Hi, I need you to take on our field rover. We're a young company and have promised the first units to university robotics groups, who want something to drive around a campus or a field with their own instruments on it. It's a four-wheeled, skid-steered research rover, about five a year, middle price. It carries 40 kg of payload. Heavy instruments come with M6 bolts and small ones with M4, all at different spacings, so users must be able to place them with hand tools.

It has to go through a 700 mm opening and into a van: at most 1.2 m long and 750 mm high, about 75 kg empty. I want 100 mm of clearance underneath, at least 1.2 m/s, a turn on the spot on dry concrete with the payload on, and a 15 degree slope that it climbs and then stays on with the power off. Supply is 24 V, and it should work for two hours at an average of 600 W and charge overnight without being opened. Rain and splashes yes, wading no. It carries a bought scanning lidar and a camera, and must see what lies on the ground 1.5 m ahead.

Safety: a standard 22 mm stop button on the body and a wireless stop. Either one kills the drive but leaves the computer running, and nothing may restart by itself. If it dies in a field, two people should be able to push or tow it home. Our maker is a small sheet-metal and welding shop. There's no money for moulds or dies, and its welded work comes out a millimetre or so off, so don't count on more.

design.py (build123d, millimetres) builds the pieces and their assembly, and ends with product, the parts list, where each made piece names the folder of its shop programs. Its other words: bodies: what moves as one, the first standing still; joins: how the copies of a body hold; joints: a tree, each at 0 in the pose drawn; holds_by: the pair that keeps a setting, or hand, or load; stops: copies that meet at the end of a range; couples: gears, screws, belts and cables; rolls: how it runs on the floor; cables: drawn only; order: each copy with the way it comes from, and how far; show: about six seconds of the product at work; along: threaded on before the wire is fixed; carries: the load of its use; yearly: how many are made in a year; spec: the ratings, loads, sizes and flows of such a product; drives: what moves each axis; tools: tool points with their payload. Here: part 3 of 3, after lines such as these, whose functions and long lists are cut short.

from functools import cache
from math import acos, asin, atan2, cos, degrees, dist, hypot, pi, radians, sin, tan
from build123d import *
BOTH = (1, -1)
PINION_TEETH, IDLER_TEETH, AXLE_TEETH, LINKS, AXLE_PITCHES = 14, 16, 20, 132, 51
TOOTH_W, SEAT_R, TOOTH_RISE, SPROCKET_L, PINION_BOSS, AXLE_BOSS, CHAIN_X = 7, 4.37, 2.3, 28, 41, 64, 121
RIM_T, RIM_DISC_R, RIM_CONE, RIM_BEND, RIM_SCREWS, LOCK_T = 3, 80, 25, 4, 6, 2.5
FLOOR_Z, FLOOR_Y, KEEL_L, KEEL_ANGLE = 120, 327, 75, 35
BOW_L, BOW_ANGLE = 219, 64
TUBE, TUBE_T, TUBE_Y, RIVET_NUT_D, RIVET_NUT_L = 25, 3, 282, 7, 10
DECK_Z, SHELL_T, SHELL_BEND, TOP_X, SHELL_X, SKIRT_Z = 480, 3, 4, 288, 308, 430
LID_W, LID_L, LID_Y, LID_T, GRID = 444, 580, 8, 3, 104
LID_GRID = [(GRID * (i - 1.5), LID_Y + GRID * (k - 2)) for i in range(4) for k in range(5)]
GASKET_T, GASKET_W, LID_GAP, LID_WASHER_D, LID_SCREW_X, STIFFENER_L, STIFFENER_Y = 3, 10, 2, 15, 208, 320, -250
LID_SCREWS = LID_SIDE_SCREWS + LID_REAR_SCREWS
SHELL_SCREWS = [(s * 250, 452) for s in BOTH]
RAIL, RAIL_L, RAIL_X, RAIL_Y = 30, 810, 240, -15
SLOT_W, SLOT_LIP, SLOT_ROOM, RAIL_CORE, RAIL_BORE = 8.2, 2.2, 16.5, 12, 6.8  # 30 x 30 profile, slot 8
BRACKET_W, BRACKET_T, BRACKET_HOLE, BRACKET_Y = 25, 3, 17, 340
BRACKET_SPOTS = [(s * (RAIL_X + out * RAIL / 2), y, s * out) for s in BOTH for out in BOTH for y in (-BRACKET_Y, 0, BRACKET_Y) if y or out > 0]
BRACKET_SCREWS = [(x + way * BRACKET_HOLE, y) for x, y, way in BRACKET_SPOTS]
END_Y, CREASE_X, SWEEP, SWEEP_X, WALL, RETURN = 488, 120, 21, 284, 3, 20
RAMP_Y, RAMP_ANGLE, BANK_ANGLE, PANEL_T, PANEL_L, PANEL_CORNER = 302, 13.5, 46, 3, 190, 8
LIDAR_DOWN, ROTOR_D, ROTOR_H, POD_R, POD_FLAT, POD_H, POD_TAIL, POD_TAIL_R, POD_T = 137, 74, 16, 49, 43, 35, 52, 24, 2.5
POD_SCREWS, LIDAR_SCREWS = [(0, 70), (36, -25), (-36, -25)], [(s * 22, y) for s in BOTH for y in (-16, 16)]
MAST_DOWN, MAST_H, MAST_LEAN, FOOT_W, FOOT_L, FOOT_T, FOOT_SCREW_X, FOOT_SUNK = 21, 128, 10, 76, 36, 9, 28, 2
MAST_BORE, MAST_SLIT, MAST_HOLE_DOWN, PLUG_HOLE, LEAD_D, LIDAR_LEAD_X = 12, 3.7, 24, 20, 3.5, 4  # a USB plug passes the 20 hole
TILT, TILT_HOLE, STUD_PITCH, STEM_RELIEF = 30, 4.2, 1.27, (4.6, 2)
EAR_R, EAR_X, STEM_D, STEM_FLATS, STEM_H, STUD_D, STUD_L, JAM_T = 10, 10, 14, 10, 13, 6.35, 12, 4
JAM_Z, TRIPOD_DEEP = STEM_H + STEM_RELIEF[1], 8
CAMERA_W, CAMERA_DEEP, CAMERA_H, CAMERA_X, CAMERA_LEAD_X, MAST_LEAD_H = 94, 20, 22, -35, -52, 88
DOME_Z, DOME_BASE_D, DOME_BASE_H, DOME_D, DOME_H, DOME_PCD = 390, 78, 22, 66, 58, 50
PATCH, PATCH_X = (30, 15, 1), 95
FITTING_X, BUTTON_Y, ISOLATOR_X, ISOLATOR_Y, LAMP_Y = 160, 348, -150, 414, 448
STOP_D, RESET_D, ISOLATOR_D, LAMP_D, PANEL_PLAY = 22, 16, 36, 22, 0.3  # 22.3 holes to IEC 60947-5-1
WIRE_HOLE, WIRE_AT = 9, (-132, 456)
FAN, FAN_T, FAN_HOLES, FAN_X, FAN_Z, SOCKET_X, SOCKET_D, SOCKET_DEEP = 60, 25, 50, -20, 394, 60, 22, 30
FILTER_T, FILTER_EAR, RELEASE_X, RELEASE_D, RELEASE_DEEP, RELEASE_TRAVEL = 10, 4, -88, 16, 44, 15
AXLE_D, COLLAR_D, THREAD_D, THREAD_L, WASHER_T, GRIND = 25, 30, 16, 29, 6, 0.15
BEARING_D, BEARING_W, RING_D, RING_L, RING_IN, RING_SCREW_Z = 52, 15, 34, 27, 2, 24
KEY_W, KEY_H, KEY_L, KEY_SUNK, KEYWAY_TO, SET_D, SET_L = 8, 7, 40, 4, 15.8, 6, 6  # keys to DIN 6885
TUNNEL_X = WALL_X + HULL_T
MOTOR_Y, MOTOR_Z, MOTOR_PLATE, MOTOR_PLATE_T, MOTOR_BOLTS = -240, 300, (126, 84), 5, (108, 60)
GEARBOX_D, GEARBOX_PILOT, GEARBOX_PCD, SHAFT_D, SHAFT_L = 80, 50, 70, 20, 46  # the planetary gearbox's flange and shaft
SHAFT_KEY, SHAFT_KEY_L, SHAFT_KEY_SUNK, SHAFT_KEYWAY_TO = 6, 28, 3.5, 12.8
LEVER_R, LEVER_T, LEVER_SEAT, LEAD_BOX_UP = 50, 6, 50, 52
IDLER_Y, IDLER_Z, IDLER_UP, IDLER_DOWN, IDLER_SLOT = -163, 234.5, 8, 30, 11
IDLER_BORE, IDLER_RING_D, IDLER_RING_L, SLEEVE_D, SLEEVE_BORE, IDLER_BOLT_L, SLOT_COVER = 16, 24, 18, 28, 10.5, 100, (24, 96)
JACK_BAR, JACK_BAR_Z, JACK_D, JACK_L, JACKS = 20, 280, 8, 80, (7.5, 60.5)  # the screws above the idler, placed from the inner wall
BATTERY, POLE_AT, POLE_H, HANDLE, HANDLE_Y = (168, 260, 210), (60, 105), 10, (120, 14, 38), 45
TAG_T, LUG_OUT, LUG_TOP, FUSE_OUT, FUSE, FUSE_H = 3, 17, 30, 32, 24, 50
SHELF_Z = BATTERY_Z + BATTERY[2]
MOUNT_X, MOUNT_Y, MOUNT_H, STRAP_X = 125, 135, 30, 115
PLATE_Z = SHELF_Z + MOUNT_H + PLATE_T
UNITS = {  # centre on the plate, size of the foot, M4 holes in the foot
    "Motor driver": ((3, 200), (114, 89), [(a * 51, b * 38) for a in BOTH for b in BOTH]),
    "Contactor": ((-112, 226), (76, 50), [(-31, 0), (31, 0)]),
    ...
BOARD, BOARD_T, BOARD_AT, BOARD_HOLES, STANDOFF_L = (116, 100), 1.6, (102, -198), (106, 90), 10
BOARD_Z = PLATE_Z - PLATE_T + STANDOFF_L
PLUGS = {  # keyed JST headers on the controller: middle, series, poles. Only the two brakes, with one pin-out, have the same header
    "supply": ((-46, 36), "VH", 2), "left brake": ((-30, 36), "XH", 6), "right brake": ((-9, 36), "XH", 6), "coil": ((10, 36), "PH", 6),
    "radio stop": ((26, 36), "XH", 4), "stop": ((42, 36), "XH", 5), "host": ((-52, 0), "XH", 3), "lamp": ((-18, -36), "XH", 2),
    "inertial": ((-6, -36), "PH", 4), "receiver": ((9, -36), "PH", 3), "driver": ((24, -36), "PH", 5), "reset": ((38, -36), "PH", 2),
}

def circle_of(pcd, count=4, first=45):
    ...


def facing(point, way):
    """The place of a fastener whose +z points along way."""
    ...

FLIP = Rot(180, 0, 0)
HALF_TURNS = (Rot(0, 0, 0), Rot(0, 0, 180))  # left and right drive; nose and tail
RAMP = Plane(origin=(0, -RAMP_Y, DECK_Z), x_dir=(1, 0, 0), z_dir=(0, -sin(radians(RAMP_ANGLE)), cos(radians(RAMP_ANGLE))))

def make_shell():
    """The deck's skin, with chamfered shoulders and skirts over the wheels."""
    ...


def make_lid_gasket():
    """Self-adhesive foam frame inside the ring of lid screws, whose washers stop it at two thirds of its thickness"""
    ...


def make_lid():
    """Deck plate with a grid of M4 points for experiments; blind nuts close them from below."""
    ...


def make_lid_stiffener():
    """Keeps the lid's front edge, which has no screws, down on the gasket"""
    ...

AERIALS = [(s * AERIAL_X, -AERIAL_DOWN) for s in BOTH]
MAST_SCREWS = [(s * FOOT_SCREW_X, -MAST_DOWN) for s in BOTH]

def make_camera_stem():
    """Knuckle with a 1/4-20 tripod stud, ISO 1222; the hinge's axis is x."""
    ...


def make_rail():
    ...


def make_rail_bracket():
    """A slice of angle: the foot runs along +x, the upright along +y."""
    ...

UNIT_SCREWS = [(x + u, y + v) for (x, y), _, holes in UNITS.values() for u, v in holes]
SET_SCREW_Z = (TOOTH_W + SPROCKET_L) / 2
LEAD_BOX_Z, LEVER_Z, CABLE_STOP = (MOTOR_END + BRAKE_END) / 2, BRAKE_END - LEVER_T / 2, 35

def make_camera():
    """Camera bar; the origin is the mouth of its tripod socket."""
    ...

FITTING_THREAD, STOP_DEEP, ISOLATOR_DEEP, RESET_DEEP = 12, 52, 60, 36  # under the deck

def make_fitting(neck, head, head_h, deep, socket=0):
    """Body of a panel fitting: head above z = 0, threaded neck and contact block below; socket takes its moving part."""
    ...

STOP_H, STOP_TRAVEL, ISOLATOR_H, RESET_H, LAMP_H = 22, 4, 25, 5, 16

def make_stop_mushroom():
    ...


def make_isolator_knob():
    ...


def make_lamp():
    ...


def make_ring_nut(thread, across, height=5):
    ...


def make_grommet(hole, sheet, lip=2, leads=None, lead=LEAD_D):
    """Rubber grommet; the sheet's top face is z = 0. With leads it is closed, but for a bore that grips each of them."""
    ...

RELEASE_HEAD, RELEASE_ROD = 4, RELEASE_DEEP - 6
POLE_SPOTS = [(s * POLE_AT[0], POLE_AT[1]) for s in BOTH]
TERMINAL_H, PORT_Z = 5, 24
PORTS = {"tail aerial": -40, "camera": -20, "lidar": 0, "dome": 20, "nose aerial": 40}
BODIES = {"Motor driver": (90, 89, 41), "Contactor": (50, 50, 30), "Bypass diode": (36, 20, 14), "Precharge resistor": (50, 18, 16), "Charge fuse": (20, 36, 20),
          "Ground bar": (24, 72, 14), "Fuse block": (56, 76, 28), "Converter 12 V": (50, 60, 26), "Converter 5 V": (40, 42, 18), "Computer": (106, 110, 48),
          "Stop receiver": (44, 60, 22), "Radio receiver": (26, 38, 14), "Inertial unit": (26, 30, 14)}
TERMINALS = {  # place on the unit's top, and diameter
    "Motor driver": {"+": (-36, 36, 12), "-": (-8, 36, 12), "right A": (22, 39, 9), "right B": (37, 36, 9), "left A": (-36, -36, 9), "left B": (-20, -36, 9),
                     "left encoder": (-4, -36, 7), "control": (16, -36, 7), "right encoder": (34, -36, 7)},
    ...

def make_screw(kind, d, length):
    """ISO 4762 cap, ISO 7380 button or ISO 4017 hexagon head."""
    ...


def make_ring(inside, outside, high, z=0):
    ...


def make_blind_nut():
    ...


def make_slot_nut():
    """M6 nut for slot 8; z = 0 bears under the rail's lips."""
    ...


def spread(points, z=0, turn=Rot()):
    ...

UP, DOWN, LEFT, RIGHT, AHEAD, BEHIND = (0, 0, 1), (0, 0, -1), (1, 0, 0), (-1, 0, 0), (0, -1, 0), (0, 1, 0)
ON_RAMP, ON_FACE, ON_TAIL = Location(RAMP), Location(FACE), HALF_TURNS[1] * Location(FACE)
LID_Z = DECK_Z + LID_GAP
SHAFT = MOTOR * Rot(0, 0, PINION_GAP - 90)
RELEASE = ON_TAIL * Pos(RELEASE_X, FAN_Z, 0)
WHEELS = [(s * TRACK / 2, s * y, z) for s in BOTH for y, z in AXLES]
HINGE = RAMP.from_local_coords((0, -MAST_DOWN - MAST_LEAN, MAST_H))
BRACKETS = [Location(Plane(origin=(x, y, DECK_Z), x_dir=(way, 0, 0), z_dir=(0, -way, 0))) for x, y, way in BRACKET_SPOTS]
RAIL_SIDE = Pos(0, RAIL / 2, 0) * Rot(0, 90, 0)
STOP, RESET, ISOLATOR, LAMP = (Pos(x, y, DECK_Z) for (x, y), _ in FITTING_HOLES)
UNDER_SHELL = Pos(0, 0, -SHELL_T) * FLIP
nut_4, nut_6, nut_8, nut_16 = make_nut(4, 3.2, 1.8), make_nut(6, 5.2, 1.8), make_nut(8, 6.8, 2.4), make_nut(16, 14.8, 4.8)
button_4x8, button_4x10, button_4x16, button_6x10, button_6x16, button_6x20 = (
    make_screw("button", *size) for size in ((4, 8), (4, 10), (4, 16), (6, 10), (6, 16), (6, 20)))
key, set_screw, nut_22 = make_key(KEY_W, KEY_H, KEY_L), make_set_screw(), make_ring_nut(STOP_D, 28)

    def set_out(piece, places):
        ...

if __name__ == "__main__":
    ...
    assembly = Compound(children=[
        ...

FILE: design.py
        *set_out(nut_4, [ON_RAMP * place for place in spread(MAST_SCREWS, -PANEL_T, FLIP)]),  # Mast nut
        Pos(HINGE) * make_camera_stem(),  # Camera stem-1
        facing(HINGE + Vector(EAR_X, 0, 0), LEFT) * make_screw("button", 4, 25),  # Tilt screw-1
        facing(HINGE - Vector(EAR_X, 0, 0), RIGHT) * nut_4,  # Tilt nut-1
        Pos(HINGE) * Pos(0, 0, JAM_Z) * make_ring_nut(STUD_D, 19, JAM_T),  # Jam wheel-1
        Pos(HINGE) * Pos(0, 0, JAM_Z + JAM_T) * make_camera(),  # Camera-1

        Pos() * make_shell(),  # Shell-1
        *set_out(make_screw("button", 5, 10), spread(SHELL_SCREWS, DECK_Z)),  # Shell screw
        STOP * make_fitting(STOP_D, 30, STOP_H, STOP_DEEP, 16),  # Stop button body-1
        STOP * Pos(0, 0, STOP_H) * make_stop_mushroom(),  # Stop mushroom-1
        RESET * make_fitting(RESET_D, 19, RESET_H, RESET_DEEP),  # Reset button-1
        ISOLATOR * make_fitting(ISOLATOR_D, 47, ISOLATOR_H, ISOLATOR_DEEP, 16),  # Isolator body-1
        ISOLATOR * Pos(0, 0, ISOLATOR_H) * make_isolator_knob(),  # Isolator knob-1
        LAMP * make_lamp(),  # Signal lamp-1
        *set_out(nut_22, [STOP * UNDER_SHELL, LAMP * UNDER_SHELL, ON_TAIL * Pos(SOCKET_X, FAN_Z, -WALL) * FLIP]),  # Ring nut M22
        *set_out(make_ring_nut(RESET_D, 22), [RESET * UNDER_SHELL, RELEASE * Pos(0, 0, -WALL) * FLIP]),  # Ring nut M16
        ISOLATOR * UNDER_SHELL * make_ring_nut(ISOLATOR_D, 44),  # Ring nut M36-1
        Pos(*WIRE_AT, DECK_Z) * make_grommet(WIRE_HOLE, SHELL_T, leads=[(0, 0)]),  # Wire grommet-1
        Pos(0, 0, DECK_Z) * make_lid_gasket(),  # Lid gasket-1
        Pos(0, 0, LID_Z) * make_lid(),  # Lid-1
        *set_out(make_blind_nut(), spread(LID_GRID, LID_Z, FLIP)),  # Blind nut
        Pos(0, STIFFENER_Y, LID_Z) * Rot(0, 90, 0) * make_lid_stiffener(),  # Lid stiffener-1
        *set_out(make_ring(5.3, LID_WASHER_D, LID_GAP), spread(LID_SCREWS, DECK_Z)),  # Lid washer
        *set_out(make_screw("button", 5, 16), spread(LID_SCREWS, LID_Z + LID_T)),  # Lid screw
        *set_out(make_rail(), [Pos(s * RAIL_X, RAIL_Y, DECK_Z + RAIL / 2) * Rot(90, 0, 0) for s in BOTH]),  # Rail
        *set_out(make_rail_bracket(), BRACKETS),  # Rail bracket
        *set_out(make_slot_nut(), [place * RAIL_SIDE * Rot(0, 0, 90) * Pos(0, 0, -SLOT_LIP) for place in BRACKETS]),  # Slot nut
        *set_out(button_6x10, [place * RAIL_SIDE * Pos(0, 0, BRACKET_T) for place in BRACKETS]),  # Rail screw
        *set_out(button_6x16, spread(BRACKET_SCREWS, DECK_Z + BRACKET_T)),  # Bracket screw
    ])


# ---------------------------------------------------------------- harness
RED, BLACK, GREY, BLUE = "red plastic", "black plastic", "grey plastic", "blue plastic"


def terminal(unit, name):
    (x, y), (u, v, _) = UNITS[unit][0], TERMINALS[unit][name]
    return x + u, y + v, PLATE_Z + BODIES[unit][2] + TERMINAL_H


def plug(name):
    x, y = PLUGS[name][0]
    return BOARD_AT[0] + x, BOARD_AT[1] + y, BOARD_Z + BOARD_T

def lead(d, finish, *way, starts_on="frame", ends_on="frame"):
    """A cable along the corners of way, each rounded to more than three diameters."""
    way = [Vector(p) for p in way]
    heads = [(b - a).normalized() for a, b in zip(way, way[1:])]
    through = [(way[0], heads[0])]
    for corner, before, after in zip(way[1:], heads, heads[1:]):
        setback = 3.4 * d * tan(radians(before.get_angle(after)) / 2)
        through += [(corner - before * setback, before), (corner + after * setback, after)]
    through.append((way[-1], heads[-1]))
    bodies = [starts_on, *["frame"] * (len(through) - 2), ends_on]
    return {"d": d, "finish": finish, "through": [[body, list(p), list(head)] for body, (p, head) in zip(bodies, through)]}


def over(start, end, lane, *via):
    """Up from start, along at the height lane by the turns in via, and down to end."""
    return start, *((x, y, lane) for x, y in (start[:2], *via, end[:2])), end


def from_motor(side, across, along):
    """A lead's place on top of the gearmotor's lead box."""
    return side * (TUNNEL_X + LEAD_BOX_Z + across), side * (MOTOR_Y + along), MOTOR_Z + LEAD_BOX_UP


def to_deck(start, end, *via):
    """Up from start, and level under the rear cross member to end."""
    return over(start, end, end[2], *via)[:-1]


def to_tail(start, end, lane, *via):
    """Under the rear cross member, and down to a fitting in the tail's wall."""
    return *over(start, (end[0], RAMP_Y, lane), lane, *via)[:-1], (end[0], end[1] - 50, end[2]), end


def to_isolator(stud):
    x = ISOLATOR_X + stud * 8
    return (x, BUTTON_Y, STUD_Z), (x, ISOLATOR_Y - 15, STUD_Z)


def lever_eye(side):
    return side * (TUNNEL_X + LEVER_Z), side * (MOTOR_Y + LEVER_R), MOTOR_Z + 7


def to_port(name, *way):
    (x, y), z = UNITS["Computer"][0], PLATE_Z + PORT_Z
    mouth = (x + PORTS[name], y - BODIES["Computer"][1] / 2 - TERMINAL_H, z)
    return *way, (mouth[0], mouth[1] - 22, z), mouth


def ramp(x, down, up):
    return tuple(RAMP.from_local_coords((x, -down, up)))


STUD_Z, LOOP_UP = DECK_Z - ISOLATOR_DEEP + 10, 60
FUSE_TOP = (-POLE_AT[0], POLE_AT[1] - FUSE_OUT, SHELF_Z + POLE_H + FUSE_H)
FUSE_SIDE = (FUSE_TOP[0], FUSE_TOP[1] + FUSE / 2, FUSE_TOP[2] - 8)
LUG_END = (POLE_AT[0], POLE_AT[1] + LUG_OUT, SHELF_Z + POLE_H + LUG_TOP)
SOCKET_PINS = [(-SOCKET_X + s * 4, END_Y - SOCKET_DEEP, FAN_Z) for s in BOTH]
RELEASE_ENDS = [(-RELEASE_X + s * 2.6, END_Y - RELEASE_ROD, FAN_Z) for s in BOTH]
PATCH_Y = END_Y - WALL - PATCH[2]
CAMERA_PLUG = (CAMERA_LEAD_X, HINGE.Y, HINGE.Z + JAM_Z + JAM_T - 14)
CAMERA_LOOP = [ramp(CAMERA_LEAD_X - 6, MAST_DOWN + 12, LOOP_UP + 18), ramp(-22, 4, LOOP_UP), ramp(0, 4, LOOP_UP), ramp(0, MAST_HOLE_DOWN, LOOP_UP - 20)]
T, P = terminal, plug
LAMP_WAY = [(FITTING_X - 14, LAMP_Y, DECK_Z + 10), (110, 442, 490), (62, 400, 464), (-35, 392, 466), (-100, 450, 486), (WIRE_AT[0], WIRE_AT[1], DECK_Z + 20), (*WIRE_AT, DECK_Z)]
CABLES = [
    # Drive power; no lead but the battery's own crosses the plate's window
    lead(9.5, RED, FUSE_SIDE, (FUSE_SIDE[0], 110, FUSE_SIDE[2]), (-62, 170, 426), (-62, 265, 426), *to_isolator(1)),
    lead(9.5, RED, *over(T("Contactor", "in"), (-158, 290, 0), 440)[:-1], *to_isolator(-1)),
    lead(9.5, RED, *over(T("Contactor", "out"), T("Motor driver", "+"), 451)),
    lead(9.5, BLACK, *over(LUG_END, T("Ground bar", "battery"), 424)),
    lead(9.5, BLACK, *over(T("Ground bar", "driver"), T("Motor driver", "-"), 451)),
    lead(2.5, RED, *over(T("Contactor", "in"), T("Precharge resistor", "in"), 416, (-158, 200))),
    lead(2.5, RED, *over(T("Contactor", "out"), T("Precharge resistor", "out"), 416)),
    lead(5, RED, *over(T("Contactor", "in"), T("Bypass diode", "cathode"), 424)),
    lead(5, RED, *over(T("Contactor", "out"), T("Bypass diode", "anode"), 424)),
    # Motors
    lead(5, RED, *over(from_motor(1, 7, 7), T("Motor driver", "left A"), 436, (-122, 164))),
    lead(5, BLUE, *over(from_motor(1, -7, 7), T("Motor driver", "left B"), 442, (-136, 164))),
    lead(4, GREY, *over(from_motor(1, -7, -7), T("Motor driver", "left encoder"), 448, (-136, 164))),
    lead(5, GREY, *over(from_motor(1, 7, -7), P("left brake"), 440, (-96, -200), (-60, -162))),
    lead(5, RED, *over(from_motor(-1, -7, -7), T("Motor driver", "right A"), 440, (70, 252))),
    lead(5, BLUE, *over(from_motor(-1, 7, -7), T("Motor driver", "right B"), 435)),
    lead(4, GREY, *over(from_motor(-1, 7, 7), T("Motor driver", "right encoder"), 442)),
    lead(5, GREY, *over(from_motor(-1, -7, 7), P("right brake"), 448, (104, 130), (104, -130))),
    # Bowden cables from the brake levers to the release handle
    lead(5, BLACK, *to_tail(lever_eye(1), RELEASE_ENDS[1], 415, (-168, -120), (-168, 266), (40, 266)), starts_on="left brake", ends_on="release"),
    lead(5, BLACK, *to_tail(lever_eye(-1), RELEASE_ENDS[0], 416, (149, 262)), starts_on="right brake", ends_on="release"),
    # Charging, and the small supplies
    lead(8, RED, *over(FUSE_TOP, T("Charge fuse", "battery"), 427)),
    lead(4, RED, *to_tail(T("Charge fuse", "socket"), SOCKET_PINS[1], 412, (-74, 262))),
    lead(4, BLACK, *to_tail(T("Ground bar", "block"), SOCKET_PINS[0], 408, (100, 200), (100, 254), (-20, 254))),
    lead(8, RED, *over(T("Contactor", "in"), T("Fuse block", "+"), 434, (-150, 180))),
    lead(4, BLACK, *over(T("Ground bar", "block"), T("Fuse block", "-"), 436, (60, 144), (-100, 144))),
    lead(4.5, BLACK, *over(T("Fuse block", "12 V"), T("Converter 12 V", "in"), 420)),
    lead(4, BLACK, *over(T("Fuse block", "5 V"), T("Converter 5 V", "in"), 455, (-100, 150), (97, 150))),
    lead(4, BLACK, *over(T("Fuse block", "controller"), P("supply"), 430, (-102, -146), (20, -146))),
    lead(4, BLACK, *over(T("Converter 12 V", "computer"), T("Computer", "12 V"), 446, (-113, -151))),
    lead(3, BLACK, *to_tail(T("Converter 12 V", "fan"), (-FAN_X, END_Y - WALL - FAN_T, FAN_Z), 420, (-162, -70), (-162, 256), (-30, 256))),
    lead(3, BLACK, *over(T("Converter 5 V", "out"), (88, -300, 0), 418, (95, 30), (95, -140))[:-1], ramp(LIDAR_LEAD_X, LIDAR_DOWN, -30), ramp(LIDAR_LEAD_X, LIDAR_DOWN, PANEL_T + 8)),
    # Stop circuit and signals
    lead(4.5, GREY, *to_deck(P("stop"), (FITTING_X, BUTTON_Y - STOP_D / 2 + 1, DECK_Z - STOP_DEEP + 8), (160, -120))),
    lead(3, GREY, *over(P("reset"), (-FITTING_X, 305, 0), 443, (154, -120), (154, 280), (-120, 280))[:-1], (-FITTING_X, BUTTON_Y - RESET_D / 2 + 1, DECK_Z - RESET_DEEP + 6)),
    lead(4, GREY, *over(P("radio stop"), T("Stop receiver", "plug"), 413)),
    lead(4.5, GREY, *over(P("coil"), T("Contactor", "coil"), 461, (112, 200), (-60, 200))),
    lead(4, GREY, *over(P("driver"), T("Motor driver", "control"), 431, (120, -140), (120, 150), (50, 150))),
    lead(4, GREY, *over(P("receiver"), T("Radio receiver", "plug"), 419, (136, -130))),
    lead(3, GREY, *over(P("inertial"), T("Inertial unit", "plug"), 408)),
    lead(3, GREY, *over(P("host"), T("Computer", "controller"), 436)),
    lead(2.5, "#5a1a1a plastic", *over(P("lamp"), (*WIRE_AT, DECK_Z), 440, (142, -140), (142, 288), (-110, 288), (-110, 440))),
    # Sensors and aerials
    lead(3, BLACK, *to_port("camera", CAMERA_PLUG, *CAMERA_LOOP, ramp(0, MAST_HOLE_DOWN, -45)), starts_on="camera"),
    lead(3.5, BLACK, *to_port("lidar", ramp(-LIDAR_LEAD_X, LIDAR_DOWN, PANEL_T + 8), ramp(-LIDAR_LEAD_X, LIDAR_DOWN, -40))),
    lead(4, BLACK, *to_port("dome", (0, -END_Y, DOME_Z), (0, -END_Y + 40, DOME_Z))),
    *[lead(2.8, BLACK, *over(T(unit, "aerial"), (across, -300, 0), lane, (across, -130))[:-1], ramp(x, -y, -40), ramp(x, -y, PANEL_T - 10))
      for unit, across, lane, (x, y) in zip(("Stop receiver", "Radio receiver"), (156, 150), (414, 426), AERIALS)],
    lead(2, GREY, *to_port("nose aerial", (PATCH_X, -PATCH_Y, DOME_Z), (PATCH_X, 30 - PATCH_Y, DOME_Z))),
    lead(2, GREY, *to_port("tail aerial", (-PATCH_X, PATCH_Y, DOME_Z), (-PATCH_X, RAMP_Y + 50, DOME_Z), (-172, 280, PLATE_Z + PORT_Z), (-172, -279, PLATE_Z + PORT_Z))),
    *[lead(1.6, finish, *[(x, y + s, z) for x, y, z in LAMP_WAY]) for s, finish in zip(BOTH, (RED, BLACK))],
]


# ---------------------------------------------------------------- product
def each(piece, first, last=None, step=1):
    """Copies 1 to first, or first to last."""
    return [f"{piece}-{k}" for k in (range(1, first + 1) if last is None else range(first, last + 1, step))]


def nth(piece, k, count=1):
    """The k-th set of count copies, from k = 0."""
    return each(piece, k * count + 1, (k + 1) * count)


def put(names, way=None, travel=30):
    return {"put": names.split(", ") if isinstance(names, str) else names, **({"from": list(way), "travel": travel} if way else {})}


def lower(names, *moves):
    """Into the hull from above, and then along moves, which are given from the place outward."""
    return {"put": names, "path": [*map(list, moves), [0, 0, DECK_Z - FLOOR_Z]]}


def group(name, way, travel, *steps):
    return [{"group": name, "steps": list(steps)}, put([f"@{name}"], way, travel)]


def back(way, length=1):
    return [-v * length for v in way]


def made(material, finish, *names):
    return {name: {"folder": name.lower().replace(" ", "_"), "material": material, "finish": finish} for name in names}


def standard(size, *names, **more):
    return {name: {"bought": size, **more} for name in names}


def bought(name, what, finish, material, grams, threads=()):
    return {name: {"bought": what, "finish": finish, "material": material, "grams": grams, **({"threads": list(threads)} if threads else {})}}


def thread(male, d, pitch, start, end, at=(0, 0)):
    return {"male": male, "d": d, "pitch": pitch, "from": [*at, start], "to": [*at, end]}


def set_thread(start, end, z):
    return {"male": False, "d": SET_D, "pitch": 1, "from": [start, 0, z], "to": [end, 0, z]}


def neck(d, pitch=1.5):
    return [thread(True, d, pitch, 0, -FITTING_THREAD)]


PAINT, SHEET, BAR = "#2b42b5 paint", "aluminium 5052-H32", "aluminium 6061-T6"
SIDES = (("left", LEFT), ("right", RIGHT))
WHEEL_NAMES = ("front left", "rear left", "rear right", "front right")
NOSE_UP, TAIL_UP = tuple(RAMP.z_dir), (0, -RAMP.z_dir.Y, RAMP.z_dir.Z)
GEARMOTOR = ("DC gear motor 24 V 650 W 3000 rpm, planetary 32:1 for 3.5 kN radial, with 3.2 N m spring brake, hand release and its switch, "
             "winding thermistor and 100 pulse encoder")
BEARING_UNIT = "self-aligning flange bearing unit SBLF205, 25 bore, triple-lip seals"
IDLER_UNIT = "idler sprocket 08B-1, 16 teeth, on a sealed ball bearing of 16 bore"
RELEASE_UNIT = "turn-to-lock T-handle for two Bowden cables, M16 panel thread"
LIDAR_UNIT, TYRE_UNIT = "360 degree lidar 5 V 2.5 W, with its motor", "tyre 4.00-8 tractor tread, with inner tube and valve"
STOP_UNIT, ISOLATOR_UNIT = "emergency stop switch 22 mm, latching, 2 NC, 24 V 6 A", "rotary battery isolator switch 24 V 150 A"
DOME_UNIT = "dome camera, USB 5 V 2 W"


def bearing(k):
    return [f"Bearing {part}-{k + 1}" for part in ("housing", "outer ring", "inner ring")]


def wheel_body(k):
    twice = [name for piece in ("Bearing inner ring", "Ring screw", "Axle key", "Rim half") for name in nth(piece, k) + nth(piece, k + 4)]
    once = [name for piece in ("Axle", "Axle sprocket", "Sprocket screw", "Hub", "Axle washer", "Axle nut", "Tyre", "Tyre valve") for name in nth(piece, k)]
    bolts = nth("Rim screw", k, RIM_SCREWS) + nth("Rim nut", k, RIM_SCREWS) + nth("Wheel washer", k, 4) + nth("Wheel bolt", k, 4)
    return once + twice + bolts


def flange_nuts(side):
    return [f"Flange nut-{k + 1}" for k, (x, _) in enumerate(BRACKET_SCREWS) if (x < 0) == side] + nth("Lid nut", side, 4) + nth("Shell nut", side)


def hull_steps():
    steps = [put("Hull pan-1"), put("Battery tray-1", UP, 260)]
    steps += [put(nth("Tow eye", k, 2), (0, (2 * k - 1) * sin(radians(BOW_ANGLE)), -cos(radians(BOW_ANGLE))), 100) for k in (0, 1)]
    for k, (side, out) in enumerate(SIDES):
        steps += group(f"{side} side", out, 60, put(f"Hull side {side}-1"), put(nth("Side nut", k, 8), back(out)), put(flange_nuts(k), DOWN))
    for k, (side, out) in enumerate(SIDES):
        steps += group(f"{side} wall", UP, 380, put(nth("Inner wall", k)), put(nth("Idler bar", k), out), put(nth("Wall nut", k, 6), back(out)), put(nth("Shelf nut", k, 3), DOWN))
    return steps + [put(each("Wall rib", 4), UP, 150), put(each("Cross member", 2), UP, 40), put(each("Rivet nut", 3), UP)]


def axle_steps(k):
    """The inner bearing's screws are driven through the hull's port. Axle, sprocket and outer bearing are built on the bench, and go in as one."""
    out = SIDES[k // 2][1]
    inward, inner = back(out), (0, -WHEELS[k][1] / 3, 0)
    return [
        lower(bearing(k + 4), back(out, 30), inner), put(nth("Housing screw", k + 4, 2), out, 120), lower(nth("Housing nut", k + 4, 2), back(out, 40), inner),
        *group(f"{WHEEL_NAMES[k]} axle", out, 150, put(nth("Axle", k)), put(nth("Axle key", k), UP), put(nth("Axle sprocket", k), inward, 90),
               put(nth("Sprocket screw", k), UP),
               *group(f"{WHEEL_NAMES[k]} bearing", out, 125, put(nth("Bearing plate", k)), put(bearing(k), out),
                      put(nth("Housing screw", k, 2), inward, 35), put(nth("Housing nut", k, 2), out)),
               put(nth("Ring screw", k), UP)),
        put(nth("Plate screw", k, 4), out), put(nth("Ring screw", k + 4), UP),
        put(nth("Axle key", k + 4), UP), put(nth("Hub", k), out, 85), put(nth("Axle washer", k), out), put(nth("Axle nut", k), out),
    ]


def idler_steps(k):
    side, out = SIDES[k]
    return [
        lower(nth("Chain shoe", k), (0, 236 * out[0], 0), (0, 0, 260), (0, -100 * out[0], 0)), put(nth("Shoe screw", k, 2), DOWN),
        {"group": f"{side} idler", "steps": [
            put(nth("Idler sleeve", k)), put(nth("Idler ring", k) + nth("Idler sprocket", k), back(out), 35), put(nth("Idler collar", k), back(out))]},
        lower([f"@{side} idler"], (0, -60 * out[0], 0)), lower(nth("Idler bolt", k), back(out, IDLER_BOLT_L + 5)),
        put(nth("Slot cover", k), out), put(nth("Idler nut", k), out),
    ]


def motor_steps(k):
    side, out = SIDES[k]
    key_way = (HALF_TURNS[k] * SHAFT).x_axis.direction
    return [
        {"group": f"{side} motor", "steps": [
            put(nth("Gearmotor", k) + nth("Gearmotor shaft", k) + nth("Brake lever", k)),
            *group(f"{side} steady", out, 260, put(nth("Motor steady", k)), put(nth("Steady grommet", k), out)),
            put(nth("Motor plate", k), out, 50), put(nth("Gearbox screw", k, 4), out),
            put(nth("Motor key", k), key_way, 8), put(nth("Motor sprocket", k), out, 35), put(nth("Set screw", k), key_way)]},
        lower([f"@{side} motor"], (0, 0, 90), (0, 52 * out[0], 0)),
    ]


def chain_steps(k):
    """The motors' screws are driven through the access holes. The chain is joined with the idler at the top of its slots."""
    out = SIDES[k][1]
    return [put(nth("Motor screw", k, 4) + nth("Steady screw", k, 2), out, 100), put(nth("Access plug", k, 6), out, 10),
            {"put": nth("Long chain", k), "in_place": "threaded"}, put(nth("Idler screw", k, 2), UP, 120),
            put(nth("Fan filter", k + 1), out), put(nth("Vent screw", k, 4), out), put(nth("Vent nut", k, 4), back(out), 15)]


def electrics_steps():
    return [
        put("Battery mat-1", UP, 360), put(each("Tray liner", 4), UP, 360), put(each("Rubber mount", 4), UP),
        *group("electrics", UP, 130, put("Electronics plate-1"), put(each("Standoff", 4) + each("Unit nut", len(UNIT_SCREWS)), DOWN),
               put([f"{name}-1" for name in UNITS], UP), put(each("Unit screw", len(UNIT_SCREWS)), UP), put("Controller board-1", UP), put(each("Board screw", 4), UP)),
        put(each("Mount screw", 4), UP),
    ]


def battery_steps():
    """Last into the hull, through the hatch and the plate's window; it comes out the same way."""
    return [
        put("Battery-1", UP, 360), put(each("Strap spacer", 2), UP, 150), put(each("Battery pad", 2), UP, 150),  # sticky side up, for the strap to pick up
        put("Battery strap-1", UP, 150), put(each("Strap screw", 2), UP, 150), put("Main fuse-1, Battery lug-1", UP, 150), put(each("Pole screw", 2), UP, 150),
    ]


def end_steps(k, *fittings):
    end, way, up = (("Nose", AHEAD, NOSE_UP), ("Tail", BEHIND, TAIL_UP))[k]
    cheeks = [step for n, (side, out) in enumerate(SIDES) for step in group(
        f"{end.lower()} cheek {side}", out, 20, put(f"{end} cheek {side}-1"), put(nth("Cheek insert", 2 * n + k, 2), out, 10), put(nth("Cheek gasket", 2 * n + k), out, 2))]
    return [*group(end.lower(), way, 220, put(f"{end}-1"), put(nth("Tie insert", k, 2), back(way)), put(nth("Panel insert", k, 8), up),
                   put(nth("Panel gasket", k), up), put(nth("Patch aerial", k), back(way)), *fittings, *cheeks),
            put(nth("Tie screw", k, 2), back(way), 35)]


def sensor_steps():
    up, down = NOSE_UP, back(NOSE_UP)
    return group(
        "sensors", up, 80, put("Nose panel-1"), put("Lidar carrier-1", up), put("Lidar grommet-1", up), put(each("Aerial", 2), up), put(each("Aerial nut", 2), down),
        put("Lidar base-1, Lidar rotor-1", up), put(each("Lidar screw", 4), down),
        *group("pod", up, 60, put("Lidar pod-1"), put(each("Pod insert", 3), down)), put(each("Pod screw", 3), down),
        put("Mast grommet-1", up), put("Mast-1", up), put(each("Mast screw", 2), up), put(each("Mast nut", 2), down),
        *group("camera", UP, 30, put("Camera stem-1"), put("Jam wheel-1", UP), put("Camera-1", UP)), put("Tilt screw-1", LEFT), put("Tilt nut-1", RIGHT))


def deck_steps():
    ways = [[k for k, (_, _, way) in enumerate(BRACKET_SPOTS) if way == out[0]] for _, out in SIDES]
    steps = group("shell", UP, 80, put("Shell-1"), put("Stop button body-1, Stop mushroom-1", UP, 60), put("Isolator body-1, Isolator knob-1", UP, 70),
                  put("Reset button-1, Signal lamp-1, Wire grommet-1", UP, 50), put("Ring nut M22-1, Ring nut M22-2, Ring nut M16-1, Ring nut M36-1", DOWN, 65))
    under_lid = ["Lid stiffener-1", *each("Blind nut", len(LID_GRID)), *each("Lid washer", len(LID_SCREWS))]
    steps += [put(each("Shell screw", 2), UP), *battery_steps()]
    steps += [put("Lid gasket-1", UP), *group("lid", UP, 60, put("Lid-1"), put(under_lid, DOWN)), put(each("Lid screw", len(LID_SCREWS)), UP)]
    for n, (side, _) in enumerate(SIDES):
        mine = range(5 * n, 5 * n + 5)
        nuts = [put(nth("Slot nut", k), AHEAD, RAIL_L) for k in sorted(mine, key=lambda k: -BRACKET_SPOTS[k][1])]
        fix = [put([f"{piece}-{k + 1}" for k in mine if k in some], out) for some, (_, out) in zip(ways, SIDES) for piece in ("Rail bracket", "Rail screw")]
        steps += group(f"{side} rail", UP, 40, put(nth("Rail", n)), *nuts, *fix)
    return steps + [put(each("Bracket screw", len(BRACKET_SPOTS)), UP)]


def wheel_steps(k):
    out = SIDES[k // 2][1]
    return [*group(f"{WHEEL_NAMES[k]} wheel", out, 110, put(nth("Tyre", k) + nth("Tyre valve", k)), put(nth("Rim half", k), out, 60), put(nth("Rim half", k + 4), back(out), 60),
                   put(nth("Rim screw", k, RIM_SCREWS), out), put(nth("Rim nut", k, RIM_SCREWS), back(out))),
            put(nth("Wheel washer", k, 4), out), put(nth("Wheel bolt", k, 4), out)]


def pressed(names, into):
    return [[name, into, "press"] for name in names]


JOINS = [
    # TIG fillets: continuous along the hull's outer seams, stitched inside
    *[["Hull pan-1", name, "weld"] for name in ["Hull side left-1", "Hull side right-1", "Battery tray-1", *each("Inner wall", 2), *each("Tow eye", 4)]],
    *[[f"Hull side {side}-1", name, "weld"] for k, (side, _) in enumerate(SIDES) for name in nth("Inner wall", k) + nth("Wall rib", k, 2) + nth("Idler bar", k) + each("Cross member", 2)],
    *[[f"Inner wall-{k + 1}", name, "weld"] for k in (0, 1) for name in nth("Wall rib", k, 2) + nth("Idler bar", k)],
    *[[name, "Cross member-2", "crimp"] for name in each("Rivet nut", 3)],  # each bulges under the tube's wall when set; drawn straight
    *[join for k, (side, _) in enumerate(SIDES) for join in pressed(nth("Side nut", k, 8) + flange_nuts(k), f"Hull side {side}-1")
      + pressed(nth("Wall nut", k, 6) + nth("Shelf nut", k, 3), f"Inner wall-{k + 1}")],
    *pressed(each("Standoff", 4) + each("Unit nut", len(UNIT_SCREWS)), "Electronics plate-1"), *pressed(each("Blind nut", len(LID_GRID)), "Lid-1"),
    *[[f"Tyre-{k}", f"Rim half-{k + n}", "press"] for k in range(1, 5) for n in (0, 4)],  # the tube's air presses the beads onto the rim
    *[[f"Tyre-{k}", f"Tyre valve-{k}", "glue"] for k in range(1, 5)],  # vulcanised to the tube
    *[[name, "Battery tray-1", "glue"] for name in ["Battery mat-1", *each("Tray liner", 4)]], *[[name, "Battery strap-1", "glue"] for name in each("Battery pad", 2)],
    ["Lid gasket-1", "Shell-1", "glue"], *[[name, "Lid-1", "glue"] for name in ["Lid stiffener-1", *each("Lid washer", len(LID_SCREWS))]],
    *[[name, f"{end}-1", "glue"] for k, end in enumerate(("Nose", "Tail")) for name in nth("Panel gasket", k) + nth("Patch aerial", k)],
    *[[f"Cheek gasket-{2 * n + k + 1}", f"{end} cheek {side}-1", "glue"] for k, end in enumerate(("Nose", "Tail")) for n, (side, _) in enumerate(SIDES)],
    *[[f"{end}-1", f"{end} cheek {side}-1", "glue"] for end in ("Nose", "Tail") for side, _ in SIDES],
    # Shell and bearing plates are bedded on polyurethane sealant, as well as screwed
    *[["Shell-1", f"{piece}-1", "glue"] for piece in ("Nose", "Tail", *(f"{part} {side}" for part in ("Hull side", "Nose cheek", "Tail cheek") for side, _ in SIDES))],
    *[[name, f"Hull side {side}-1", "glue"] for k, (side, _) in enumerate(SIDES) for name in nth("Bearing plate", k, 2)],
    *[join for k, end in enumerate(("Nose", "Tail")) for join in pressed(nth("Tie insert", k, 2) + nth("Panel insert", k, 8), f"{end}-1")],
    *[join for k, end in enumerate(("Nose", "Tail")) for n, (side, _) in enumerate(SIDES) for join in pressed(nth("Cheek insert", 2 * n + k, 2), f"{end} cheek {side}-1")],
    *pressed(each("Pod insert", 3), "Lidar pod-1"),
]
# A turn on the spot with 40 kg on, at a friction of 0.8, takes 75 N m a side.
MOTOR_WATTS, MOTOR_RPM, RATED_AMPS, LIMIT_AMPS, EFFICIENCY = 650, 3000, 33, 50, 0.85
GEARING = 32 * AXLE_TEETH / PINION_TEETH
SIDE_TORQUE = MOTOR_WATTS / (MOTOR_RPM * pi / 30) * GEARING * EFFICIENCY
WHEEL_SPEED = MOTOR_RPM * 6 / GEARING
LEVER_SWING = degrees(RELEASE_TRAVEL / LEVER_R)

product = {
    "name": "Four-wheeled skid-steer research rover",
    "yearly": 5,
    "pieces": {
        **made(SHEET, PAINT, "Hull pan", "Hull side left", "Hull side right", "Inner wall", "Wall rib", "Tow eye", "Battery tray"),
        **made(SHEET, PAINT, "Shell", "Lid", "Nose panel", "Tail panel", "Bearing plate", "Slot cover"),
        **made("aluminium 6063-T6", PAINT, "Cross member"),
        **made("aluminium 6063-T6", "aluminium", "Rail", "Rail bracket", "Lid stiffener"),
        **made(SHEET, "aluminium", "Battery strap", "Electronics plate"),
        **made(SHEET, "#62666b paint", "Lidar carrier"),
        **made("PA12", PAINT, "Nose", "Tail", "Nose cheek left", "Nose cheek right", "Tail cheek left", "Tail cheek right"),
        **made("PA12", "#2b2b2d plastic", "Lidar pod"),
        **made("PA12", "white plastic", "Mast"),
        **made("alloy steel 42CrMo4", "zinc steel", "Camera stem"),
        **made("steel C45", "zinc steel", "Axle"),
        **made("steel C45", "black paint", "Hub"),
        **made("mild steel S235", "zinc steel", "Motor plate", "Motor steady"),
        **made(BAR, "aluminium", "Idler sleeve", "Idler collar"),
        **made(BAR, PAINT, "Idler bar"),
        **made("acetal (POM)", "white plastic", "Chain shoe"),
        **made("foam", "black foam", "Lid gasket", "Panel gasket", "Cheek gasket", "Battery pad", "Tray liner"),
        **made("rubber EPDM", "black rubber", "Battery mat"),
        **made("FR4", "green", "Controller board"),

        **standard("CLINCH M6", "Side nut", "Wall nut", "Shelf nut", "Flange nut"), **standard("CLINCH M5", "Lid nut", "Shell nut"),
        **standard("CLINCH M4", "Unit nut"), **standard("STANDOFF M3x10", "Standoff"),
        **standard("INSERT M4x6", "Tie insert", "Cheek insert", "Panel insert", "Pod insert"),
        **standard("ISO7380 M8x30", "Housing screw"), **standard("ISO4017 M8x12", "Pole screw"), **standard("TAPPING 4.8x16", "Shoe screw"),
        **standard("ISO4762 M6x16", "Steady screw", "Rim screw"), **standard("ISO4762 M4x30", "Tie screw"),
        **standard("ISO4017 M10x20", "Wheel bolt"), **standard("ISO4026 M6x6", "Set screw", "Sprocket screw", "Ring screw"),
        **standard("ISO7380 M6x20", "Strap screw"), **standard("ISO7380 M6x16", "Gearbox screw", "Motor screw", "Plate screw", "Bracket screw"),
        **standard("ISO7380 M6x10", "Mount screw", "Rail screw"),
        **standard("ISO7380 M5x16", "Lid screw", finish="blackened steel"), **standard("ISO7380 M5x10", "Shell screw", finish="blackened steel"),
        **standard("ISO7380 M4x8", "Panel screw", finish="blackened steel"), **standard("ISO7380 M4x10", "Cheek screw", finish="blackened steel"),
        **standard("ISO7380 M4x16", "Mast screw", "Vent screw"), **standard("ISO7380 M4x10", "Dome screw", "Unit screw"), **standard("ISO7380 M4x12", "Pod screw"),
        **standard("ISO7380 M4x25", "Tilt screw"), **standard("ISO7380 M4x40", "Fan screw"),
        **standard("ISO7380 M3x12", "Lidar screw"), **standard("ISO7380 M3x6", "Board screw"),
        **standard("ISO7040 M16", "Axle nut"), **standard("ISO7040 M10", "Idler nut"), **standard("ISO7040 M8", "Housing nut"),
        **standard("ISO7040 M6", "Rim nut"), **standard("ISO10511 M4", "Fan nut", "Vent nut", "Mast nut", "Tilt nut"),
        **standard("ISO4035 M6x0.75", "Aerial nut"),
        **bought("Idler bolt", "cup square bolt DIN 603 M10 x 100, 8.8", "zinc steel", "steel", 72, [thread(True, 10, 1.5, 26 - IDLER_BOLT_L, -IDLER_BOLT_L)]),
        **bought("Idler screw", "socket set screw with flat point M8 x 80", "blackened steel", "steel", 26, [thread(True, JACK_D, 1.25, 0, -JACK_L)]),
        **bought("Rivet nut", "blind rivet nut M5, flush head", "zinc steel", "steel", 2, [thread(False, 5, 0.8, 0, -RIVET_NUT_L)]),
        **bought("Blind nut", "blind self-clinching nut M4, closed end", "zinc steel", "steel", 1.5, [thread(False, 4, 0.7, -0.9, 8)]),
        **bought("Lid washer", "heavy washer DIN 7349 M5, 5.3 x 15 x 2", "zinc steel", "steel", 2.4),
        **bought("Wheel washer", "wedge-lock washer pair M10, 10.7 x 21 x 2.5", "zinc steel", "steel", 4.4),
        **bought("Strap spacer", "round spacer 6.4 x 16 x 8", "aluminium", "aluminium", 3.6),
        **bought("Axle washer", "heavy washer DIN 7349 M16, 17 x 40 x 6", "zinc steel", "steel", 48),
        **bought("Axle key", "parallel key DIN 6885 A 8 x 7 x 40", "steel", "steel C45", 17),
        **bought("Motor key", "parallel key DIN 6885 A 6 x 6 x 28", "steel", "steel C45", 8),
        **bought("Bearing housing", BEARING_UNIT, "dark grey paint", "cast iron", 230), **bought("Bearing outer ring", BEARING_UNIT, "steel", "bearing steel 100Cr6", 90),
        **bought("Bearing inner ring", BEARING_UNIT, "steel", "bearing steel 100Cr6", 80, [set_thread(AXLE_D / 2, RING_D / 2, RING_SCREW_Z)]),
        **bought("Axle sprocket", f"sprocket 08B-1, {AXLE_TEETH} hardened teeth, 25 bore with keyway", "blackened steel", "steel C45", 650,
                 [set_thread(KEYWAY_TO, AXLE_BOSS / 2, SET_SCREW_Z)]),
        **bought("Motor sprocket", f"sprocket 08B-1, {PINION_TEETH} hardened teeth, 20 bore with keyway", "blackened steel", "steel C45", 260,
                 [set_thread(SHAFT_KEYWAY_TO, PINION_BOSS / 2, SET_SCREW_Z)]),
        **bought("Idler sprocket", IDLER_UNIT, "zinc steel", "steel C45", 170), **bought("Idler ring", IDLER_UNIT, "steel", "bearing steel 100Cr6", 35),
        **bought("Slot nut", "slot nut M6, slot 8", "zinc steel", "steel", 9, [thread(False, 6, 1, 1.2, -5)]),
        **bought("Long chain", f"roller chain 08B-1, {LINKS} links with joining link", "blackened steel", "steel", 1170),
        **bought("Rim half", "half of a split rim for 4.00-8 tyres, 4 x 100", PAINT, "aluminium", 530),
        **bought("Tyre", TYRE_UNIT, "#3a3835 rubber", "rubber NR", 2400), **bought("Tyre valve", TYRE_UNIT, "black rubber", "rubber NR", 12),
        **bought("Gearmotor", GEARMOTOR, "dark grey paint", "steel", 5300, [thread(False, 6, 1, 0, -14, at) for at in circle_of(GEARBOX_PCD)]),
        **bought("Gearmotor shaft", GEARMOTOR, "steel", "steel", 200), **bought("Brake lever", GEARMOTOR, "zinc steel", "steel", 75),
        **bought("Release body", RELEASE_UNIT, "zinc steel", "steel", 45, neck(RELEASE_D, 1)), **bought("Release handle", RELEASE_UNIT, "red plastic", "steel", 35),
        **bought("Battery", "LiFePO4 battery 24 V 50 Ah with carrying handles, 150 A protection board and thermistor", "#26282b plastic", "ABS", 11500,
                 [thread(False, 8, 1.25, BATTERY[2] + POLE_H, BATTERY[2] + POLE_H - 12, at) for at in POLE_SPOTS]),
        **bought("Battery lug", "right-angle cable lug 25 mm2, M8", "tin", "copper", 18),
        **bought("Rubber mount", "anti-vibration mount 20 x 30, M6 stud and M6 socket", "black rubber", "steel and bonded elastomer", 24,
                 [thread(True, 6, 1, 0, -10), thread(False, 6, 1, MOUNT_H, MOUNT_H - 9)]),
        **bought("Access plug", "blanking grommet for a 16 hole in 3 sheet", "black rubber", "rubber EPDM", 2),
        **bought("Steady grommet", "open grommet for a 106 hole in 5 sheet", "black rubber", "rubber EPDM", 12),
        **bought("Lidar grommet", "split sealing grommet for a 20 hole in 6 sheet, two leads", "black rubber", "rubber EPDM", 4),
        **bought("Mast grommet", "split sealing grommet for a 20 hole in 3 sheet, one lead", "black rubber", "rubber EPDM", 3),
        **bought("Wire grommet", "sealing grommet for a 9 hole in 3 sheet", "black rubber", "rubber EPDM", 1),
        **bought("Motor driver", "two-channel brushed motor driver 24 V 2 x 60 A with heat sink, current limit, encoder inputs, enable input and "
                 "overvoltage braking", "aluminium", "aluminium", 480),
        **bought("Contactor", "DC contactor 150 A, normally open, with mirror contact, coil 24 V 6 W", "black plastic", "PBT-GF30 V0", 260),
        **bought("Bypass diode", "Schottky diode module 100 V 100 A, insulated base", "black plastic", "PBT-GF30 V0", 35),
        **bought("Precharge resistor", "resistor 22 ohm 50 W in an aluminium case", "aluminium", "aluminium", 35),
        **bought("Main fuse", "battery terminal fuse 125 A 58 V, with holder and boot", "#b02a20 plastic", "PA6-GF30 V0", 70),
        **bought("Charge fuse", "fuse 15 A 32 V in a covered holder", "#b02a20 plastic", "PA6-GF30 V0", 25),
        **bought("Ground bar", "three-stud bus bar 150 A", "black plastic", "PA6-GF30 V0", 90),
        **bought("Fuse block", "three-way blade fuse block 32 V with return bar: 10 A, 5 A and 2 A", "grey plastic", "PA6-GF30 V0", 140),
        **bought("Converter 12 V", "DC-DC converter module 24 V to 12 V 6 A", "aluminium", "aluminium", 180),
        **bought("Converter 5 V", "DC-DC converter module 24 V to 5 V 3 A", "black plastic", "aluminium", 60),
        **bought("Computer", "single-board computer 12 V 25 W in a finned case, with Wi-Fi and a 5 V serial port", "dark grey paint", "aluminium", 650),
        **bought("Stop receiver", "wireless stop receiver 868 MHz 24 V, with antenna socket, relay 6 A that opens without signal", "yellow plastic", "ABS", 70),
        **bought("Radio receiver", "radio control receiver 2.4 GHz 5 V, with antenna socket, serial output", "black plastic", "ABS", 18),
        **bought("Inertial unit", "nine-axis inertial sensor module 5 V", "orange plastic", "ABS", 25),
        **bought("Fan", "fan 60 x 25, 12 V 2 W", "black plastic", "PBT-GF30", 60),
        **bought("Fan filter", "louvred fan filter 60 with mat and gasket, IP54", "black plastic", "ABS", 20),
        **bought("Charge socket", "two-pole charge socket 30 V 15 A, M22 panel thread", "black plastic", "PA6", 30, neck(SOCKET_D)),
        **bought("Lidar base", LIDAR_UNIT, "black plastic", "ABS", 110, [thread(False, 3, 0.5, 0, 8, at) for at in LIDAR_SCREWS]),
        **bought("Lidar rotor", LIDAR_UNIT, "#38383a plastic", "ABS", 70),
        **bought("Camera", "camera bar, USB 5 V 2 W, 1/4-20 socket", "black plastic", "ABS", 75, [thread(False, STUD_D, STUD_PITCH, 0, TRIPOD_DEEP)]),
        **bought("Jam wheel", "tripod jam nut 1/4-20, brass with a white plastic grip", "white plastic", "brass", 5, [thread(False, STUD_D, STUD_PITCH, 0, JAM_T)]),
        **bought("Dome camera", DOME_UNIT, "black plastic", "ABS", 150, [thread(False, 4, 0.7, 0, 8, at) for at in circle_of(DOME_PCD, 3, -90)]),
        **bought("Dome glass", DOME_UNIT, "#0c0c0e plastic", "PC", 40),
        **bought("Aerial", "wideband rod antenna 0.8 to 2.5 GHz with M6 x 0.75 panel stud", "white plastic", "ABS", 12, [thread(True, 6, 0.75, 0, -10)]),
        **bought("Patch aerial", "self-adhesive Wi-Fi antenna with lead", "black plastic", "FR4", 2),
        **bought("Stop button body", STOP_UNIT, "#c01820 plastic", "PA6", 45, neck(STOP_D)),
        **bought("Stop mushroom", STOP_UNIT, "#e8402c plastic", "PA6", 12),
        **bought("Isolator body", ISOLATOR_UNIT, "black plastic", "PA6-GF30 V0", 160, neck(ISOLATOR_D)),
        **bought("Isolator knob", ISOLATOR_UNIT, "black plastic", "PA6", 25),
        **bought("Reset button", "push button switch 16 mm, 1 NO, 24 V 2 A", "stainless steel", "stainless steel 304", 20, neck(RESET_D, 1)),
        **bought("Signal lamp", "signal lamp 24 V 1 W with flying leads, M22 panel thread", "#54161a plastic", "PC", 35, neck(LAMP_D)),
        **bought("Ring nut M22", "panel ring nut M22 x 1.5", "black plastic", "PA6", 2, [thread(False, STOP_D, 1.5, 0, 5)]),
        **bought("Ring nut M16", "panel ring nut M16 x 1", "steel", "brass", 5, [thread(False, RESET_D, 1, 0, 5)]),
        **bought("Ring nut M36", "panel ring nut M36 x 1.5", "black plastic", "PA6", 4, [thread(False, ISOLATOR_D, 1.5, 0, 5)]),
    },
    "bodies": {
        "frame": ["Hull pan-1"],
        **{name: wheel_body(k) for k, name in enumerate(WHEEL_NAMES)},
        **{f"{side} motor": [f"{piece}-{k + 1}" for piece in ("Gearmotor shaft", "Motor key", "Motor sprocket", "Set screw")] for k, (side, _) in enumerate(SIDES)},
        **{f"{side} idler": nth("Idler sprocket", k) for k, (side, _) in enumerate(SIDES)},
        **{f"{side} brake": nth("Brake lever", k) for k, (side, _) in enumerate(SIDES)}, "release": ["Release handle-1"],
        "lidar": ["Lidar rotor-1"], "camera": ["Camera stem-1", "Jam wheel-1", "Camera-1"], "stop": ["Stop mushroom-1"], "isolator": ["Isolator knob-1"],
    },
    "joins": JOINS,
    "joints": [
        *[{"name": f"{name} wheel", "type": "hinge", "on": "frame", "moves": name, "at": list(at), "axis": list(LEFT)} for name, at in zip(WHEEL_NAMES, WHEELS)],
        *[{"name": f"{side} motor", "type": "hinge", "on": "frame", "moves": f"{side} motor",
           "at": [out[0] * TUNNEL_X, out[0] * MOTOR_Y, MOTOR_Z], "axis": list(LEFT)} for side, out in SIDES],
        *[{"name": f"{side} idler", "type": "hinge", "on": "frame", "moves": f"{side} idler",
           "at": [out[0] * CHAIN_X, out[0] * IDLER_Y, IDLER_Z], "axis": list(LEFT)} for side, out in SIDES],
        *[{"name": f"{side} brake lever", "type": "hinge", "on": "frame", "moves": f"{side} brake",
           "at": [out[0] * (TUNNEL_X + LEVER_Z), out[0] * MOTOR_Y, MOTOR_Z], "axis": list(out), "range": [0, LEVER_SWING]} for side, out in SIDES],
        {"name": "brake release", "type": "slide", "on": "frame", "moves": "release", "at": list(RELEASE.position), "axis": list(BEHIND),
         "range": [0, RELEASE_TRAVEL], "holds_by": ["Release body-1", "Release handle-1"]},
        {"name": "lidar", "type": "hinge", "on": "frame", "moves": "lidar", "at": list(ramp(0, LIDAR_DOWN, POD_H)), "axis": list(NOSE_UP)},
        {"name": "camera tilt", "type": "hinge", "on": "frame", "moves": "camera", "at": list(HINGE), "axis": list(LEFT), "range": [-TILT, TILT],
         "holds_by": ["Mast-1", "Camera stem-1"]},  # the tilt screw draws the mast's ears onto the stem's flats
        {"name": "stop button", "type": "slide", "on": "frame", "moves": "stop", "at": list(STOP.position), "axis": list(DOWN), "range": [0, STOP_TRAVEL],
         "holds_by": ["Stop button body-1", "Stop mushroom-1"]},
        {"name": "isolator", "type": "hinge", "on": "frame", "moves": "isolator", "at": list(ISOLATOR.position), "axis": list(UP), "range": [0, 90],
         "holds_by": ["Isolator body-1", "Isolator knob-1"]},
    ],
    "stops": [{"joint": "stop button", "at": STOP_TRAVEL, "between": ["Stop mushroom-1", "Stop button body-1"]},
              *[{"joint": "brake release", "at": at, "between": ["Release handle-1", "Release body-1"]} for at in (0, RELEASE_TRAVEL)]],

    "couples": [couple for k, (side, _) in enumerate(SIDES) for couple in (
        {"follows": f"{side} motor", "drive": f"{WHEEL_NAMES[2 * k]} wheel", "between": [f"Motor sprocket-{k + 1}", f"Axle sprocket-{2 * k + 1}"],
         "ratio": AXLE_TEETH / PINION_TEETH, "belt": f"Long chain-{k + 1}"},
        {"follows": f"{WHEEL_NAMES[2 * k + 1]} wheel", "drive": f"{WHEEL_NAMES[2 * k]} wheel",
         "between": [f"Axle sprocket-{2 * k + 2}", f"Axle sprocket-{2 * k + 1}"], "belt": f"Long chain-{k + 1}"},
        {"follows": f"{side} idler", "drive": f"{WHEEL_NAMES[2 * k]} wheel", "between": [f"Idler sprocket-{k + 1}", f"Axle sprocket-{2 * k + 1}"],
         "ratio": -AXLE_TEETH / IDLER_TEETH, "belt": f"Long chain-{k + 1}", "crossed": True},
        {"follows": f"{side} brake lever", "drive": "brake release", "ratio": LEVER_SWING / RELEASE_TRAVEL, "cable": True})],
    "drives": [
        *[{"joint": f"{WHEEL_NAMES[2 * k]} wheel", "by": [f"Gearmotor-{k + 1}", f"Gearmotor shaft-{k + 1}"],
           "rated": int(SIDE_TORQUE), "peak": int(SIDE_TORQUE * LIMIT_AMPS / RATED_AMPS), "speed": WHEEL_SPEED, "brake": True} for k in (0, 1)],
        {"joint": "lidar", "by": ["Lidar base-1", "Lidar rotor-1"], "rated": 0.01, "peak": 0.03, "speed": 1980},
    ],
    "rolls": {"along": list(AHEAD), "wheels": [[f"{name} wheel", f"Tyre-{k + 1}"] for k, name in enumerate(WHEEL_NAMES)]},
    "tools": [{"on": "Rail-1", "at": [0, 0, DECK_Z + RAIL], "payload_kg": 40}],  # the payload rests on both rails
    "carries": [{"on": each("Rail", 2), "newtons": 400}],
    # Supply rails, and what hangs on them:
    # 24 V, 125 A: battery, terminal fuse, isolator, contactor, driver, and back by the ground bar, in 25 mm2. The driver feeds the left and the
    #   right motor in 6 mm2 (33 A rated, limited to 50 A: 109 A with all else), counts their encoders, and is commanded by the "driver" plug.
    #   The resistor across the contactor keeps the driver's capacitors within 3 V of the battery, and passes 1.3 A at most, too little to move
    #   the rover; the diode across it returns braking current to the battery when the contactor is open.
    # 24 V, 17 A: from between isolator and contactor to the fuse block, so that a stop leaves the computer running and the isolator cuts all.
    # 29 V, 15 A: charge socket, through its own fuse to the terminal fuse, and back by the ground bar. Both taps are 16 mm2.
    # 24 V, 2 A: fuse block to controller. The stop button's first contact, both brakes' release switches and the stop receiver's relay lie in
    #   series with a self-holding relay, ahead of the outputs for the contactor's coil (0.25 A) and both brakes (0.45 A each). Only the reset
    #   button pulls that relay in, and only while the contactor's mirror contact shows it open. The stop button's second contact and the
    #   relay's second pole carry the driver's enable line. Each brake's lead also has the winding's thermistor, by which the controller lowers
    #   the current limit. The lamp has its own output.
    # 12 V, 6 A: converter to computer and fan. Camera, dome camera and the lidar's data run on the computer's USB, the patch aerials on its Wi-Fi.
    # 5 V, 3 A: converter to lidar. 5 V, 0.5 A: the controller's regulator to radio receiver and inertial unit; the driver feeds the encoders.
    # The left rod aerial goes by coaxial cable to the stop receiver, the right one to the radio receiver.
    # Each cable is drawn as its shortest run, without lugs, plugs, ties and the slack that lets a cover be lifted
    "cables": CABLES,
    # Hull and lid are coated with their clinch nuts in, before anything is fitted. Metal threads without a lock nut or lock washer get thread locker.
    # The outer bearing units stand on sealant, and a bead of it closes the seams of nose and tail against the hull.
    "order": [
        *hull_steps(), *idler_steps(0), *idler_steps(1), *[step for k in range(4) for step in axle_steps(k)],
        *motor_steps(0), *motor_steps(1), *chain_steps(0), *chain_steps(1), *electrics_steps(),
        *end_steps(0, put("Dome camera-1, Dome glass-1", AHEAD), put(each("Dome screw", 3), BEHIND, 15)),
        *end_steps(1, put("Fan filter-1", BEHIND), put("Fan-1", DOWN, 80), put(each("Fan screw", 4), BEHIND, 45), put(each("Fan nut", 4), AHEAD, 15),
                   put("Charge socket-1", BEHIND, 35), put("Release body-1, Release handle-1", BEHIND, 50), put("Ring nut M22-3, Ring nut M16-2", AHEAD, 45)),
        *[put(nth("Cheek screw", k, 4), out, 15) for k, (_, out) in enumerate(SIDES)],
        *sensor_steps(), put(nth("Panel screw", 0, 8), NOSE_UP), put("Tail panel-1", TAIL_UP, 60), put(nth("Panel screw", 1, 8), TAIL_UP),
        *deck_steps(), *[step for k in range(4) for step in wheel_steps(k)],
    ],
    "show": [
        {"move": {"roll": 600, "lidar": 1080}, "seconds": 2, "steady": True},
        {"move": {"camera tilt": 25, "lidar": 1800}, "seconds": 1.5},
        {"move": {"roll": 0, "lidar": 2880, "camera tilt": -10}, "seconds": 2},
        {"move": {"stop button": STOP_TRAVEL, "camera tilt": 0}, "seconds": 0.5},
        {"move": {"isolator": 90, "brake release": RELEASE_TRAVEL}, "seconds": 0.5},
    ],
    "spec": {"grams": 75000, "volts": 24, "watts": 600, "run_hours": 2},
}
